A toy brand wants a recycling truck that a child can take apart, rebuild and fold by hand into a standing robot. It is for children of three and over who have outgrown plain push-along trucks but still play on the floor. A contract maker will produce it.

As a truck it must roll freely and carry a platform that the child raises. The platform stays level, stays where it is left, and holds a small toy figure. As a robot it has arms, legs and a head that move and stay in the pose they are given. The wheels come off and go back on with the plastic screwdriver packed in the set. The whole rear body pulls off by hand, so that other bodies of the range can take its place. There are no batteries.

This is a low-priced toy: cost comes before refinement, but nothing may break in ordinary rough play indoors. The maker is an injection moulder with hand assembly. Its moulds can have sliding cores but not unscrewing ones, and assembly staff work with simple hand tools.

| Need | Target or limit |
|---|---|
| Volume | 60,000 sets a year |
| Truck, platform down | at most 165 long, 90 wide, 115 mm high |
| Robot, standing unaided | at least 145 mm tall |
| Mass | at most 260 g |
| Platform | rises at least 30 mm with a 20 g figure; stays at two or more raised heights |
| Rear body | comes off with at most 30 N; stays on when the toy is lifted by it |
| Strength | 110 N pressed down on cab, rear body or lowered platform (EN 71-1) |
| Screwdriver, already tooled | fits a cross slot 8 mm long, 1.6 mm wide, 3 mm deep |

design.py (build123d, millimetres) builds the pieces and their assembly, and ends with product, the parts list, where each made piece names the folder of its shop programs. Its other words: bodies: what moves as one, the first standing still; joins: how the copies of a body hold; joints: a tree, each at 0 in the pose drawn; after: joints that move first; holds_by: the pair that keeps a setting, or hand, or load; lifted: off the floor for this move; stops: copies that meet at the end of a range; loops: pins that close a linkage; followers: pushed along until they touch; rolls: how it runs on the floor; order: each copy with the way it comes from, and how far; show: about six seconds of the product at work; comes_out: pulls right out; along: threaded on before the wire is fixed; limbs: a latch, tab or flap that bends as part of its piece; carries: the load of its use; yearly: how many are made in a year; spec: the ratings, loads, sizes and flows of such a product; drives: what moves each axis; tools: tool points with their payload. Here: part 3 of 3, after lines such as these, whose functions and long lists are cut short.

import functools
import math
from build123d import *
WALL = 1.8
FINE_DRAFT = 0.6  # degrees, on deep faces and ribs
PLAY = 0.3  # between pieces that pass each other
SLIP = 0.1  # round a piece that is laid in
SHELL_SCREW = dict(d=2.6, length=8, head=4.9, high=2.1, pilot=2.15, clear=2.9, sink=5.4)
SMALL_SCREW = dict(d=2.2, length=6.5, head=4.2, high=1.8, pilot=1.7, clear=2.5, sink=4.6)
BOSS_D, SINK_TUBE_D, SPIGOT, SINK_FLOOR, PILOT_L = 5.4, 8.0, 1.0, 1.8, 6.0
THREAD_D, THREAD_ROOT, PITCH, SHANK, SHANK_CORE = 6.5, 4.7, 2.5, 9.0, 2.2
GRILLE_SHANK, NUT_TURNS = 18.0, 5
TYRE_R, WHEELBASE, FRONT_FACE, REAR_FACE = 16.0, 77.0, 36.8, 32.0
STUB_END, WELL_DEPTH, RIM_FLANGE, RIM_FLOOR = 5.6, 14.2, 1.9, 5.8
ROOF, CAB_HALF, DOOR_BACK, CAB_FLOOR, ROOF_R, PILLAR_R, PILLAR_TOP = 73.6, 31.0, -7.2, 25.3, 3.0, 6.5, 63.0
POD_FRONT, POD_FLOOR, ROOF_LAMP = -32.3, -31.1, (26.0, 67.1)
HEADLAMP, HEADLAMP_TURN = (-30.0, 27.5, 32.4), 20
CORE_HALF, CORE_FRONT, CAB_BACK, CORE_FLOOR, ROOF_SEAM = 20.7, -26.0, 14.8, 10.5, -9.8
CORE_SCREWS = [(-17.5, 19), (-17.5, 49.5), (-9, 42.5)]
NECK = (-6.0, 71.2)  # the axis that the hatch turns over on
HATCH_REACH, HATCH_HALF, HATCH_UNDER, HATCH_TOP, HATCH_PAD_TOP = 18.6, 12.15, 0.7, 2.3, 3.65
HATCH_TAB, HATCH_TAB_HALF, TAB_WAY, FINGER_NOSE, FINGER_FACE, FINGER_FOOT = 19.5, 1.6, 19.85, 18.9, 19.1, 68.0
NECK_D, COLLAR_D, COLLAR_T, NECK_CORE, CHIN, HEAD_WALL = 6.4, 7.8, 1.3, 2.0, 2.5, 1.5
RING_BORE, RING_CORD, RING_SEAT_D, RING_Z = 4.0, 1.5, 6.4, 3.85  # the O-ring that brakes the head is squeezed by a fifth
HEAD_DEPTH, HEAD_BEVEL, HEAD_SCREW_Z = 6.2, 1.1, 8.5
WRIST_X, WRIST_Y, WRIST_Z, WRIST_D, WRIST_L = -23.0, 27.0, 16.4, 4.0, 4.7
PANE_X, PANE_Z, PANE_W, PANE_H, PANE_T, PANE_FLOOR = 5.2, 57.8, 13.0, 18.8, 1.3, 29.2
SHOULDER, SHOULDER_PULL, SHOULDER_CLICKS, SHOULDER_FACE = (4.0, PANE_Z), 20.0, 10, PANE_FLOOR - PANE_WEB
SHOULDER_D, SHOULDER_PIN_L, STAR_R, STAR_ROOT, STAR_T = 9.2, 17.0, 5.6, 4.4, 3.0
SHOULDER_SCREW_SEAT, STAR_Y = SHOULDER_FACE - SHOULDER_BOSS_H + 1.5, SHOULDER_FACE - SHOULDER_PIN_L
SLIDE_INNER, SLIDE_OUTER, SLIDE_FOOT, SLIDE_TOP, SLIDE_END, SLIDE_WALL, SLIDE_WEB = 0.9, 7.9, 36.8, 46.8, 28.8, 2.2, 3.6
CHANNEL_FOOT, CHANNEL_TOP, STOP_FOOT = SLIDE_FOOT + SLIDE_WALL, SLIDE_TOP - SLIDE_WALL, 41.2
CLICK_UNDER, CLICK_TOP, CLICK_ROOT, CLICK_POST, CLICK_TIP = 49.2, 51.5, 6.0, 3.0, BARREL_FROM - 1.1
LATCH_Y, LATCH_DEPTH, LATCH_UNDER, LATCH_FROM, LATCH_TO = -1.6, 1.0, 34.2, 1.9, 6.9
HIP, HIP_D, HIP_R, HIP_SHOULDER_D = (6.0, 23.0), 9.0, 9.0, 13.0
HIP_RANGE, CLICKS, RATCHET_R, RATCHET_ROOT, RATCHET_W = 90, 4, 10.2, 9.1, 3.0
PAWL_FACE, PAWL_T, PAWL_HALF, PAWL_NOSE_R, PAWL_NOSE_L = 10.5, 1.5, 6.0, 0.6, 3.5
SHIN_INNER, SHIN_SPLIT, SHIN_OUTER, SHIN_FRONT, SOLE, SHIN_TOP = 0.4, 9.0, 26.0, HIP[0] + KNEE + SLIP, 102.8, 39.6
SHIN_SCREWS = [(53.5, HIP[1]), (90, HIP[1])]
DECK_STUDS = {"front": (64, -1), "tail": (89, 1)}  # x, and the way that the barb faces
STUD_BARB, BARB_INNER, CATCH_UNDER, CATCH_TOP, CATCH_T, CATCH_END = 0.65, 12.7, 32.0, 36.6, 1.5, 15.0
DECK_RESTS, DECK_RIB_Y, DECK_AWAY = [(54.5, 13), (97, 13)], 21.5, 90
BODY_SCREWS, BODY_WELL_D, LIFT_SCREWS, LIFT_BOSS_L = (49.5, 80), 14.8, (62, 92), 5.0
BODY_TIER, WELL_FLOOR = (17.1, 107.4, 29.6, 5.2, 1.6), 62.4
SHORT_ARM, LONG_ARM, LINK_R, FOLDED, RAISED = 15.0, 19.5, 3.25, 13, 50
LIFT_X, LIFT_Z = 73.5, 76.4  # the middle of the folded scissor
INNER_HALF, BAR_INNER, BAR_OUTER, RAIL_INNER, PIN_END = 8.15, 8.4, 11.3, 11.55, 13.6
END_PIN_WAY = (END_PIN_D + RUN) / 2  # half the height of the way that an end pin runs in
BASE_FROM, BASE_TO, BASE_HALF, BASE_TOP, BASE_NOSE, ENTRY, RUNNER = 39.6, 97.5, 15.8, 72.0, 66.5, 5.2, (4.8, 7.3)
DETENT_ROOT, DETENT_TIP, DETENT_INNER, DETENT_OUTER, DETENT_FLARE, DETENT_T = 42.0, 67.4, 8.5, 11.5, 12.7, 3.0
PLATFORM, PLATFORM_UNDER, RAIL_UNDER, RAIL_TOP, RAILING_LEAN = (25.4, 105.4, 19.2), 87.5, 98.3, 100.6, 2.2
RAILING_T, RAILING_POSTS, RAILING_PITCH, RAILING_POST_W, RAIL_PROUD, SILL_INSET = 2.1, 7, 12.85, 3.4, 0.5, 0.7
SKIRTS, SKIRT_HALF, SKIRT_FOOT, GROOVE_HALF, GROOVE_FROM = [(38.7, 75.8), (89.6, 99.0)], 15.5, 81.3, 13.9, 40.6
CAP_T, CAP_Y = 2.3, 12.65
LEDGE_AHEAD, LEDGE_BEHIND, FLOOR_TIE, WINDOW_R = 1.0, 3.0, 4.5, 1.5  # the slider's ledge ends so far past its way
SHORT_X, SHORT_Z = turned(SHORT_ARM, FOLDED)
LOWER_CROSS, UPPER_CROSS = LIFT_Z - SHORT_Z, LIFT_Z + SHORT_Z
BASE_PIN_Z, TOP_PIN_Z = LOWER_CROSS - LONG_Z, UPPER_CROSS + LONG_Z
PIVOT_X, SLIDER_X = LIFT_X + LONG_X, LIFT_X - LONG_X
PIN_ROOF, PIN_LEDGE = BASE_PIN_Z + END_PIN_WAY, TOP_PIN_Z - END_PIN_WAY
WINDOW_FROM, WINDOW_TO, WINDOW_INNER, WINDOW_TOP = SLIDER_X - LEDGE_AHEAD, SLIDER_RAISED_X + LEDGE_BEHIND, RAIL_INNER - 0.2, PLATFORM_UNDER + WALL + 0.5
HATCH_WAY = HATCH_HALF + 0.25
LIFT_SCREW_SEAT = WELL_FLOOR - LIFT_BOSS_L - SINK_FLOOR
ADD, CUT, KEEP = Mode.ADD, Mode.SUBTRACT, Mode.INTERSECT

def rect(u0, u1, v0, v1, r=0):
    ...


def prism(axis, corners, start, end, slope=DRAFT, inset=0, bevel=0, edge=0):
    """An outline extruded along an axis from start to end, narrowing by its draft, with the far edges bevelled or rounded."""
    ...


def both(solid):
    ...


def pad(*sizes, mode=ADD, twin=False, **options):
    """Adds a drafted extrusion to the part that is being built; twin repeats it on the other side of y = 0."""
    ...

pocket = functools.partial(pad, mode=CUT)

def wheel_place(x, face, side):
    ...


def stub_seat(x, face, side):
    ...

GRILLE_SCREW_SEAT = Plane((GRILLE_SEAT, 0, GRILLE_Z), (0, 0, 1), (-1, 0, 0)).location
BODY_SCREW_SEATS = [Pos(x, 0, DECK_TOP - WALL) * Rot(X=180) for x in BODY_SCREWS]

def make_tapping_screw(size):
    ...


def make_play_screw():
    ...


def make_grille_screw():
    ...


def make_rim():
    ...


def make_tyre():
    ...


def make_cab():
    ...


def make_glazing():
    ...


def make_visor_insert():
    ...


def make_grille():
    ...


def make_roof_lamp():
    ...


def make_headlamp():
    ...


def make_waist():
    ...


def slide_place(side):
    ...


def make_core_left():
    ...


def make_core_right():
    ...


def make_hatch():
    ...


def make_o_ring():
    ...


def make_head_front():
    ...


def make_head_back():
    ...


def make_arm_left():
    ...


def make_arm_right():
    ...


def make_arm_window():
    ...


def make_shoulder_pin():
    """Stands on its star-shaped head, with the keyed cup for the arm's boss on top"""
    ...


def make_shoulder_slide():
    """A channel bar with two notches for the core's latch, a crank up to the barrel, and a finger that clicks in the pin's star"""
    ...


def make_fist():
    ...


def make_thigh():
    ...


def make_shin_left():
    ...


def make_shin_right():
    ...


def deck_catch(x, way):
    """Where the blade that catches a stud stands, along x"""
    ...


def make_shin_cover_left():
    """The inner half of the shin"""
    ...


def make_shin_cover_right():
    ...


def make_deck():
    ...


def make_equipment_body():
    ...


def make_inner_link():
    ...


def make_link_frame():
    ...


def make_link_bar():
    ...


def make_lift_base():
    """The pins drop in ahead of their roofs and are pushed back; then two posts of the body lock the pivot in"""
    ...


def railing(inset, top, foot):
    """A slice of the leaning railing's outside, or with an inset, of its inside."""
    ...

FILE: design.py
def slider_window(outer, foot):
    """It spans only the slider's way, so that the floor is tied to the skirt close to where the links bear on it"""
    plan = [(WINDOW_FROM, WINDOW_INNER, WINDOW_R), (WINDOW_TO, WINDOW_INNER, WINDOW_R), (WINDOW_TO, outer), (WINDOW_FROM, outer)]
    return prism("Z", plan, WINDOW_TOP, foot, FINE_DRAFT)


def platform_grooves():
    """Each ledge is formed through a window in the floor; the pins come in from the tail"""
    runs = (GROOVE_FROM, WINDOW_FROM - FLOOR_TIE), (PIVOT_X - END_PIN_WAY - 0.05, SKIRTS[1][1] + 0.5)
    windows = [prism("Z", rect(*run, WINDOW_INNER, GROOVE_HALF), WINDOW_TOP, PIN_LEDGE, FINE_DRAFT) for run in runs]
    return [groove for window in (*windows, slider_window(GROOVE_HALF, PIN_LEDGE)) for groove in both(window)]

def ledge_gaps():
    """Where the floor is closed over the slider's groove, the groove is formed from below and has no ledge"""
    run = rect(WINDOW_FROM - FLOOR_TIE - PLAY, SKIRTS[0][1] + 0.5, WINDOW_INNER + SLIP, GROOVE_HALF)
    return both(prism("Z", run, SKIRT_FOOT, PLATFORM_UNDER, FINE_DRAFT) - slider_window(SKIRT_HALF, SKIRT_FOOT))


def make_pivot_cap():
    """Dropped through the platform's floor, it shuts the groove behind the pivot pin and fills the window"""
    r, top, end = END_PIN_WAY, PLATFORM_UNDER + WALL - TOP_PIN_Z, SKIRTS[1][1] - PIVOT_X
    side = [(SLIP - r, top), (SLIP - r, r), (r, r, r - 0.2), (r, -r, 0.5), (end, -r, 0.5), (end, PLATFORM_UNDER - TOP_PIN_Z), (end + 0.35, PLATFORM_UNDER - TOP_PIN_Z + 0.3), (end + 0.35, top)]
    with BuildPart() as cap:
        pad("Y", side, -CAP_T / 2, CAP_T / 2, 0)
    return cap.part


def make_platform():
    start, end, half = PLATFORM
    middle, gap = (start + end) / 2, RAILING_PITCH - RAILING_POST_W
    with BuildPart() as platform:
        add(railing(0, RAIL_UNDER, PLATFORM_UNDER))
        # Openings between the posts, under the rail
        for x in (middle + (k - (RAILING_POSTS - 2) / 2) * RAILING_PITCH for k in range(RAILING_POSTS - 1)):
            pocket("Z", rect(x - gap / 2, x + gap / 2, -half - 2, half + 2), PLATFORM_UNDER, RAIL_UNDER, inset=-0.2)
        pocket("Z", rect(start - 2, end + 2, RAILING_POST_W / 2, half - RAILING_POST_W), PLATFORM_UNDER, RAIL_UNDER, inset=-0.2, twin=True)
        pad("Z", rect(start, end, -half, half, 1.2), RAIL_UNDER, RAIL_TOP, inset=-RAIL_PROUD, edge=0.8)
        add(railing(RAILING_T, RAIL_TOP + 1, PLATFORM_UNDER - 1), mode=CUT)
        add(railing(SILL_INSET, PLATFORM_UNDER + WALL, PLATFORM_UNDER))
        for front, back in SKIRTS:
            pad("Z", rect(front, back, RAIL_INNER, SKIRT_HALF, 0.5), PLATFORM_UNDER, SKIRT_FOOT, FINE_DRAFT, edge=0.3, twin=True)
        add(platform_grooves(), mode=CUT)
        add(ledge_gaps(), mode=CUT)
    return platform.part


# Places

SIDES = {"left": -1, "right": 1}
WHEELS = {"left front wheel": (0, FRONT_FACE, -1), "right front wheel": (0, FRONT_FACE, 1),
          "left rear wheel": (WHEELBASE, REAR_FACE, -1), "right rear wheel": (WHEELBASE, REAR_FACE, 1)}
PLAY_SCREW_SEATS = [stub_seat(*wheel) for wheel in WHEELS.values()] + BODY_SCREW_SEATS
HEAD_PLACE = Pos(NECK[0], 0, NECK[1] - CHIN) * Rot(Y=180)
LOWER_OUTER, UPPER_OUTER = Pos(LIFT_X, 0, LOWER_CROSS) * Rot(Y=FOLDED), Pos(LIFT_X, 0, UPPER_CROSS) * Rot(Y=180 + FOLDED)
LOWER_INNER, UPPER_INNER = Pos(LIFT_X, 0, LOWER_CROSS) * Rot(Y=180 - FOLDED), Pos(LIFT_X, 0, UPPER_CROSS) * Rot(Y=-FOLDED)


def across(at, y, way):
    """The place at (x, z) and y whose z axis points along way * Y."""
    return Plane((at[0], y, at[1]), (0, 0, 1), (0, way, 0)).location


def handed(side):
    """Turns a piece of the left side over for the right."""
    return Rot(X=90 + 90 * side)


if __name__ == "__main__":
    tyre, rim, play_screw, thigh, fist = make_tyre(), make_rim(), make_play_screw(), make_thigh(), make_fist()
    roof_lamp, headlamp, arm_window = make_roof_lamp(), make_headlamp(), make_arm_window()
    shoulder_slide, shoulder_pin = make_shoulder_slide(), make_shoulder_pin()
    inner_link, link_frame, link_bar, pivot_cap = make_inner_link(), make_link_frame(), make_link_bar(), make_pivot_cap()
    shell_screw, small_screw = make_tapping_screw(SHELL_SCREW), make_tapping_screw(SMALL_SCREW)
    screw_sunk = SPIGOT + SINK_FLOOR
    assembly = Compound(children=[
        Location() * make_core_left(),  # Core left-1
        Location() * make_core_right(),  # Core right-1
        Location() * make_cab(),  # Cab-1
        Location() * make_glazing(),  # Glazing-1
        Location() * make_visor_insert(),  # Visor insert-1
        Location() * make_grille(),  # Grille-1
        GRILLE_SCREW_SEAT * make_grille_screw(),  # Grille screw-1
        *[Pos(POD_FLOOR, s * ROOF_LAMP[0], ROOF_LAMP[1]) * roof_lamp for s in SIDES.values()],  # Roof lamp
        *[Pos(HEADLAMP[0], s * HEADLAMP[1], HEADLAMP[2]) * handed(-s) * headlamp for s in SIDES.values()],  # Headlamp
        Location() * make_waist(),  # Waist-1
        Pos(NECK[0], 0, NECK[1]) * make_hatch(),  # Hatch-1
        HEAD_PLACE * make_head_front(),  # Head front-1
        HEAD_PLACE * make_head_back(),  # Head back-1
        HEAD_PLACE * Pos(Z=RING_Z) * make_o_ring(),  # O-ring-1
        Location() * make_arm_left(),  # Arm left-1
        Location() * make_arm_right(),  # Arm right-1
        *[slide_place(s) * shoulder_slide for s in SIDES.values()],  # Shoulder slide
        *[across(SHOULDER, s * STAR_Y, s) * shoulder_pin for s in SIDES.values()],  # Shoulder pin
        *[across((PANE_X, PANE_Z), s * PANE_FLOOR, s) * arm_window for s in SIDES.values()],  # Arm window
        *[Pos(WRIST_X, s * WRIST_Y, WRIST_Z) * handed(s) * fist for s in SIDES.values()],  # Fist
        *[Pos(HIP[0], 0, HIP[1]) * handed(s) * thigh for s in SIDES.values()],  # Thigh
        Location() * make_shin_left(),  # Shin left-1
        Location() * make_shin_right(),  # Shin right-1
        Location() * make_shin_cover_left(),  # Shin cover left-1
        Location() * make_shin_cover_right(),  # Shin cover right-1
        *[wheel_place(*wheel) * tyre for wheel in WHEELS.values()],  # Tyre
        *[wheel_place(*wheel) * rim for wheel in WHEELS.values()],  # Rim
        *[seat * play_screw for seat in PLAY_SCREW_SEATS],  # Play screw
        Location() * make_deck(),  # Deck-1
        Location() * make_equipment_body(),  # Equipment body-1
        Location() * make_lift_base(),  # Lift base-1
        *[place * inner_link for place in (LOWER_INNER, UPPER_INNER)],  # Inner link
        *[place * link_frame for place in (LOWER_OUTER, UPPER_OUTER)],  # Link frame
        *[place * link_bar for place in (LOWER_OUTER, UPPER_OUTER)],  # Link bar
        Location() * make_platform(),  # Platform-1
        *[Pos(PIVOT_X, s * CAP_Y, TOP_PIN_Z) * pivot_cap for s in SIDES.values()],  # Pivot cap
        *[across(at, -screw_sunk, -1) * shell_screw for at in (HIP, *CORE_SCREWS)],  # Shell screw
        *[across(at, s * (SHIN_SPLIT - screw_sunk), -s) * shell_screw for s in SIDES.values() for at in SHIN_SCREWS],  # Shell screw
        *[Pos(x, 0, LIFT_SCREW_SEAT) * Rot(X=180) * shell_screw for x in LIFT_SCREWS],  # Shell screw
        *[across(SHOULDER, s * SHOULDER_SCREW_SEAT, s) * small_screw for s in SIDES.values()],  # Small screw
        HEAD_PLACE * Pos(SPIGOT + HEAD_WALL, 0, HEAD_SCREW_Z) * Rot(Y=90) * small_screw,  # Small screw-3
    ])

GREEN, WHITE, GREY, SILVER, DARK, BLACK = (f"{c} plastic" for c in ("#6fb834", "#e6e6e6", "#77777a", "#a4a4a8", "#3d393b", "#1b1917"))
MOULDED = {
    "Core left": GREEN, "Core right": GREEN, "Cab": GREEN, "Glazing": BLACK, "Visor insert": SILVER, "Grille": BLACK, "Grille screw": GREY,
    "Roof lamp": SILVER, "Headlamp": SILVER, "Waist": GREEN, "Hatch": GREEN, "Head front": SILVER, "Head back": GREEN,
    "Arm left": GREEN, "Arm right": GREEN, "Shoulder slide": DARK, "Shoulder pin": DARK, "Arm window": BLACK, "Fist": GREY, "Thigh": DARK,
    "Shin left": GREEN, "Shin right": GREEN, "Shin cover left": GREEN, "Shin cover right": GREEN, "Tyre": BLACK, "Rim": WHITE, "Play screw": DARK,
    "Deck": GREY, "Equipment body": WHITE, "Lift base": GREEN, "Inner link": GREEN, "Link frame": GREEN, "Link bar": GREEN,
    "Platform": GREEN, "Pivot cap": GREEN,
}
X, Y, Z = [1, 0, 0], [0, 1, 0], [0, 0, 1]
FRONT, DOWN = [-1, 0, 0], [0, 0, -1]
LIFT_SCREW_COPIES = ["Shell screw-9", "Shell screw-10"]
PAWL_ROOT, CATCH_ROOT = CORE_HALF - WALL - 0.2, SHIN_INNER + WALL + 0.2
PAWL_X, SPRING_X = HIP[0] - PAWL_FACE - PAWL_T / 2, (SLIDE_INNER + SLIDE_OUTER) / 2
ARMS_OUT = {f"{side} arm pull": SHOULDER_PULL for side in SIDES}


def put(copies, way=None, travel=30, **more):
    return {"put": [copies] if isinstance(copies, str) else copies, **({"from": way, "travel": travel} if way else {}), **more}


def screw_in(copy, seat, shank=SHANK):
    return put(copy, list(seat.z_axis.direction), shank + 1, lead=PITCH, at=list(seat.position))


def hinge(name, on, moves, x, z, **more):
    return {"name": name, "type": "hinge", "on": on, "moves": moves, "at": [x, 0, z], "axis": Y, **more}


def limb(name, of, at, axis, degrees, corner, far_corner):
    box = [[pick(pair) for pair in zip(corner, far_corner)] for pick in (min, max)]
    return {"name": name, "of": of, "at": list(at), "axis": axis, "range": [0, degrees], "box": box}


def leg_screws(n):
    return [f"Shell screw-{3 + 2 * n}", f"Shell screw-{4 + 2 * n}"]


SIDE_COPIES = [(side, s, n) for n, (side, s) in enumerate(SIDES.items(), 1)]

product = {
    "name": "Take-apart recycling truck that converts to a robot",
    "yearly": 60000,
    "pieces": {
        **{name: {"folder": name.lower().replace(" ", "_"), "material": "PP" if name == "Tyre" else "ABS", "finish": finish} for name, finish in MOULDED.items()},
        "Shell screw": {"bought": "TAPPING 2.6x8"},
        "Small screw": {"bought": "TAPPING 2.2x6.5"},
        "O-ring": {"bought": "ORING 4x1.5"},
    },
    "bodies": {
        "torso": ["Core left-1", "Core right-1", "Cab-1"],
        "hatch": ["Hatch-1", "O-ring-1"],
        "head": ["Head front-1", "Head back-1", "Small screw-3"],
        **{f"{side} slide": [f"Shoulder slide-{n}"] for side, _, n in SIDE_COPIES},
        **{f"{side} arm": [f"Arm {side}-1", *(f"{piece}-{n}" for piece in ("Shoulder pin", "Arm window", "Fist", "Small screw", "Play screw"))] for side, _, n in SIDE_COPIES},
        **{f"{side} leg": [f"Thigh-{n}", f"Shin {side}-1", f"Shin cover {side}-1", f"Play screw-{n + 2}", *leg_screws(n)] for side, _, n in SIDE_COPIES},
        **{wheel: [f"Rim-{n}", f"Tyre-{n}"] for n, wheel in enumerate(WHEELS, 1)},
        "rear body": ["Deck-1", "Equipment body-1", "Lift base-1", "Play screw-5", "Play screw-6", *LIFT_SCREW_COPIES],
        "lower frame": ["Link frame-1", "Link bar-1"],
        "lower link": ["Inner link-1"],
        "upper link": ["Inner link-2"],
        "upper frame": ["Link frame-2", "Link bar-2"],
        "platform": ["Platform-1", "Pivot cap-1", "Pivot cap-2"],
    },
    "joins": [
        # Trim that never comes off is solvent-cemented, ABS to ABS, on its pegs and its seat
        *[[copy, "Cab-1", "glue"] for copy in ("Glazing-1", "Visor insert-1", "Roof lamp-1", "Roof lamp-2", "Headlamp-1", "Headlamp-2")],
        *[[f"Fist-{n}", f"Arm {side}-1", "glue"] for side, _, n in SIDE_COPIES],
        *[[f"Link frame-{n}", f"Link bar-{n}", "glue"] for n in (1, 2)],
        *[[f"Pivot cap-{n}", "Platform-1", "glue"] for n in (1, 2)],
        *[[f"Arm window-{n}", f"Arm {side}-1", "snap"] for side, _, n in SIDE_COPIES],
        *[[f"Rim-{n}", f"Tyre-{n}", "snap"] for n in range(1, 5)],
    ],
    "joints": [
        # An arm clicks in and out; pulled out, it turns all round, with a click every 36 degrees
        *[{"name": f"{side} arm pull", "type": "slide", "on": "torso", "moves": f"{side} slide", "at": [SHOULDER[0] - s * SPRING_X, 0, STOP_FOOT], "axis": [0, s, 0],
           "range": [0, SHOULDER_PULL], "holds_by": [f"{side} slide latch", f"Shoulder slide-{n}"]} for side, s, n in SIDE_COPIES],
        *[{"name": f"{side} shoulder", "type": "hinge", "on": f"{side} slide", "moves": f"{side} arm", "at": [SHOULDER[0], s * CORE_HALF, SHOULDER[1]], "axis": [0, s, 0],
           "after": {f"{side} arm pull": SHOULDER_PULL}, "holds_by": [f"{side} shoulder click", f"Shoulder pin-{n}"], "lifted": True} for side, s, n in SIDE_COPIES],
        *[hinge(f"{side} hip", "torso", f"{side} leg", *HIP, range=[0, HIP_RANGE], after={"deck": DECK_AWAY},
                holds_by=[f"{side} pawl", f"Thigh-{n}"], lifted=True) for side, _, n in SIDE_COPIES],
        hinge("neck", "torso", "hatch", *NECK, range=[0, 180], after=ARMS_OUT, holds_by=["left hatch finger", "Hatch-1"]),
        {"name": "head turn", "type": "hinge", "on": "hatch", "moves": "head", "at": [NECK[0], 0, NECK[1] - CHIN], "axis": Z,
         "after": {**ARMS_OUT, "neck": 180}, "holds_by": ["O-ring-1", "Head front-1"]},
        *[{"name": wheel, "type": "hinge", "on": f"{wheel.split()[0]} {'leg' if x else 'arm'}", "moves": wheel, "at": [x, s * (face - STUB_END), TYRE_R], "axis": Y}
          for wheel, (x, face, s) in WHEELS.items()],
        # The rear body is latched to both legs and ties them together; once it is off, a hand holds it, not the left leg
        {"name": "deck", "type": "slide", "on": "left leg", "moves": "rear body", "at": [WHEELBASE, -SHIN_SPLIT, SHIN_TOP], "axis": Z, "range": [0, DECK_AWAY],
         "comes_out": True, "holds_by": ["left front catch", "Deck-1"]},
        # The platform clicks in at three heights
        # The scissor's pins and both sliders' tracks get a film of toy-grade silicone grease, so that it comes down wherever it is pressed
        hinge("lift", "rear body", "lower frame", PIVOT_X, BASE_PIN_Z, range=[0, RAISED - FOLDED], holds_by=["left lift detent", "Inner link-1"]),
        hinge("lower crossing", "lower frame", "lower link", LIFT_X, LOWER_CROSS),
        hinge("middle joint", "lower frame", "upper link", LIFT_X - SHORT_X, LIFT_Z),
        hinge("upper crossing", "upper link", "upper frame", LIFT_X, UPPER_CROSS),
        hinge("platform pivot", "upper link", "platform", PIVOT_X, TOP_PIN_Z),
    ],
    "loops": [
        {"between": ["rear body", "lower link"], "type": "slot", "at": [SLIDER_X, 0, BASE_PIN_Z], "axis": Y, "along": X},
        {"between": ["lower link", "upper frame"], "at": [LIFT_X + SHORT_X, 0, LIFT_Z], "axis": Y},
        {"between": ["platform", "upper frame"], "type": "slot", "at": [SLIDER_X, 0, TOP_PIN_Z], "axis": Y, "along": X},
    ],
    "stops": [
        *[{"joint": f"{side} arm pull", "at": at, "between": [copy, f"Core {side}-1"]}
          for side, _, n in SIDE_COPIES for at, copy in ((0, f"Arm {side}-1"), (SHOULDER_PULL, f"Shoulder slide-{n}"))],
        *[{"joint": f"{side} hip", "at": at, "between": [f"Thigh-{n}", f"Core {side}-1"]} for side, _, n in SIDE_COPIES for at in (0, HIP_RANGE)],
        *[{"joint": "neck", "at": at, "between": ["Hatch-1", "Cab-1"]} for at in (0, 180)],
        {"joint": "deck", "at": 0, "between": ["Deck-1", "Shin left-1"]},
        {"joint": "lift", "at": 0, "between": ["Link frame-1", "Link frame-2"]},
        {"joint": "lift", "at": RAISED - FOLDED, "between": ["Inner link-1", "Lift base-1"]},
    ],
    # Each moulded spring bends along its length, not about its root
    "limbs": [
        *[limb(f"{side} pawl", f"Core {side}-1", (PAWL_X, s * PAWL_ROOT, HIP[1]), [0, 0, -s], 4.5,
               (PAWL_X - 1.5, s, HIP[1] - PAWL_HALF - 0.5), (HIP[0] - HIP_R + 0.3, s * PAWL_ROOT, HIP[1] + PAWL_HALF + 0.5)) for side, s, _ in SIDE_COPIES],
        *[limb(f"{side} slide latch", f"Core {side}-1", (SHOULDER[0] - s * SPRING_X, s * PAWL_ROOT, LATCH_UNDER + 1.1), [s, 0, 0], 3.2,
               (SHOULDER[0] - s * (LATCH_FROM - 0.5), s * PAWL_ROOT, LATCH_UNDER - 0.6), (SHOULDER[0] - s * (LATCH_TO + 0.5), 0, CHANNEL_FOOT - 0.5)) for side, s, _ in SIDE_COPIES],
        *[limb(f"{side} shoulder click", f"Shoulder slide-{n}", (SHOULDER[0] - s * SPRING_X, s * (1 - CLICK_ROOT), (CLICK_UNDER + CLICK_TOP) / 2), [-s, 0, 0], 4,
               (-3, -CLICK_TIP - 0.5, CLICK_UNDER - 0.5), (SLIDE_OUTER + 1, CLICK_ROOT - 1, SHOULDER[1] - STAR_ROOT + 0.5)) for side, s, n in SIDE_COPIES],
        *[limb(f"{side} hatch finger", f"Core {side}-1", (CAB_BACK - WALL / 2, s * (HATCH_WAY - 0.3), NECK[1]), [0, 0, s], 3,
               (NECK[0] + HATCH_REACH, s * (HATCH_WAY - 0.3), FINGER_FOOT - 0.5), (CAB_BACK + 1, 0, ROOF + 1)) for side, s, _ in SIDE_COPIES],
        *[limb(f"{side} {end} catch", f"Shin cover {side}-1", (sum(deck_catch(x, way)) / 2, s * CATCH_ROOT, (CATCH_UNDER + CATCH_TOP) / 2), [0, 0, -s * way], 4,
               (x + way * 2.5, s * CATCH_ROOT, CATCH_UNDER - 0.5), (x + way * 5.2, s * (CATCH_END + 0.5), CATCH_TOP + 0.4))
          for side, s, _ in SIDE_COPIES for end, (x, way) in DECK_STUDS.items()],
        *[limb(f"{side} lift detent", "Lift base-1", (DETENT_ROOT + 0.2, s * (DETENT_INNER + DETENT_OUTER) / 2, BASE_NOSE - DETENT_T / 2), Y, 3.6,
               (DETENT_ROOT + 0.2, s * (DETENT_INNER - 0.5), WELL_FLOOR), (DETENT_TIP + 0.5, s * (DETENT_FLARE + 0.5), BASE_PIN_Z)) for side, s, _ in SIDE_COPIES],
    ],
    "followers": [
        *[{"joint": f"{side} pawl", "between": [f"{side} pawl", f"Thigh-{n}"], "toward": -1} for side, _, n in SIDE_COPIES],
        *[{"joint": f"{side} slide latch", "between": [f"{side} slide latch", f"Shoulder slide-{n}"], "toward": -1} for side, _, n in SIDE_COPIES],
        *[{"joint": f"{side} shoulder click", "between": [f"{side} shoulder click", f"Shoulder pin-{n}"], "toward": -1} for side, _, n in SIDE_COPIES],
        *[{"joint": f"{side} {end} catch", "between": [f"{side} {end} catch", "Deck-1"], "toward": -1} for side in SIDES for end in DECK_STUDS],
        *[{"joint": f"{side} hatch finger", "between": [f"{side} hatch finger", "Hatch-1"], "toward": -1} for side in SIDES],
        *[{"joint": f"{side} lift detent", "between": [f"{side} lift detent", "Inner link-1"], "toward": -1} for side in SIDES],
    ],
    "drives": [],  # every axis is moved by hand
    "rolls": {"along": FRONT, "wheels": [[wheel, f"Tyre-{n}"] for n, wheel in enumerate(WHEELS, 1)]},
    "order": [
        {"group": "head", "steps": [put("Hatch-1"), put("O-ring-1", DOWN), put("Head front-1", X), put("Head back-1", FRONT), put("Small screw-3", FRONT)]},
        *[{"group": f"{side} leg", "steps": [put(f"Shin {side}-1"), put(f"Thigh-{n}", [0, -s, 0]), put(f"Shin cover {side}-1", [0, -s, 0]), put(leg_screws(n), [0, -s, 0])]}
          for side, s, n in SIDE_COPIES],
        *[{"group": f"{side} arm", "steps": [put(f"Arm {side}-1"), put(f"Fist-{n}", FRONT)]} for side, _, n in SIDE_COPIES],
        *[{"group": wheel, "steps": [put(f"Tyre-{n}"), put(f"Rim-{n}", [0, s, 0])]} for n, (wheel, (_, _, s)) in enumerate(WHEELS.items(), 1)],
        *[{"group": f"{side} slide", "steps": [put(f"Shoulder slide-{n}"), put(f"Shoulder pin-{n}", [0, -s, 0], 60)]} for side, s, n in SIDE_COPIES],
        {"group": "right half", "steps": [put("Core right-1"), put("@right slide", [0, -1, 0], 35), put("@right leg", [0, -1, 0], 40)]},
        {"group": "cab", "steps": [put("Cab-1"), put("Visor insert-1", X), put("Glazing-1", X), put(["Roof lamp-1", "Roof lamp-2", "Headlamp-1", "Headlamp-2"], FRONT)]},
        {"group": "scissor", "steps": [put("Link frame-1"), put("Inner link-1", Y), put("Inner link-2", Y), put("Link frame-2", [0, -1, 0]), put("Link bar-1", Y),
                                       put("Link bar-2", Y), put("Platform-1", path=[[-24.5, 0, 0], [0, 0, 20]]), put(["Pivot cap-1", "Pivot cap-2"], Z)]},
        {"group": "lift", "steps": [put("Lift base-1"), put("@scissor", path=[[-ENTRY, 0, 0], [0, 0, 20]])]},
        {"group": "rear body", "steps": [put("Equipment body-1"), put("@lift", Z), put(LIFT_SCREW_COPIES, DOWN), put("Deck-1", DOWN),
                                         *(screw_in(f"Play screw-{n}", PLAY_SCREW_SEATS[n - 1]) for n in (5, 6))]},
        put("Core left-1"), put("@left slide", Y, 35), put("@left leg", Y, 60), put("@head", Y, 50), put("@right half", Y, 65),
        put([f"Shell screw-{n}" for n in range(1, 5)], [0, -1, 0]),
        *[step for side, s, n in SIDE_COPIES for step in (put(f"@{side} arm", [0, s, 0]), put(f"Small screw-{n}", [0, s, 0]), put(f"Arm window-{n}", [0, s, 0]))],
        put("Waist-1", FRONT), put("@cab", FRONT, 40), put("Grille-1", FRONT), screw_in("Grille screw-1", GRILLE_SCREW_SEAT, GRILLE_SHANK),
        *[step for n, (wheel, (_, _, s)) in enumerate(WHEELS.items(), 1) for step in (put(f"@{wheel}", [0, s, 0]), screw_in(f"Play screw-{n}", PLAY_SCREW_SEATS[n - 1]))],
        put("@rear body", Z, 60),
    ],
    "show": [
        {"move": {"roll": 80}, "seconds": 1},
        {"move": {"lift": RAISED - FOLDED}, "seconds": 1},
        {"move": {"lift": 0}, "seconds": 0.7},
        {"move": {**ARMS_OUT, "deck": DECK_AWAY}, "seconds": 0.8},
        {"move": {"left hip": HIP_RANGE, "right hip": HIP_RANGE, "neck": 180}, "seconds": 1.5},
        {"move": {"left shoulder": -72, "right shoulder": 36, "head turn": 30}, "seconds": 1},
    ],
    "tools": [{"on": "Platform-1", "at": [(PLATFORM[0] + PLATFORM[1]) / 2, 0, PLATFORM_UNDER + WALL], "payload_kg": 0.02}],
    "carries": [{"on": ["Platform-1"], "newtons": 0.2}],  # a 20 g figure
    "spec": {
        "grams": 200,
        "loads": [{"on": copy, "newtons": 110, "way": DOWN} for copy in ("Cab-1", "Equipment body-1", "Platform-1")],  # EN 71-1 compression
    },
}
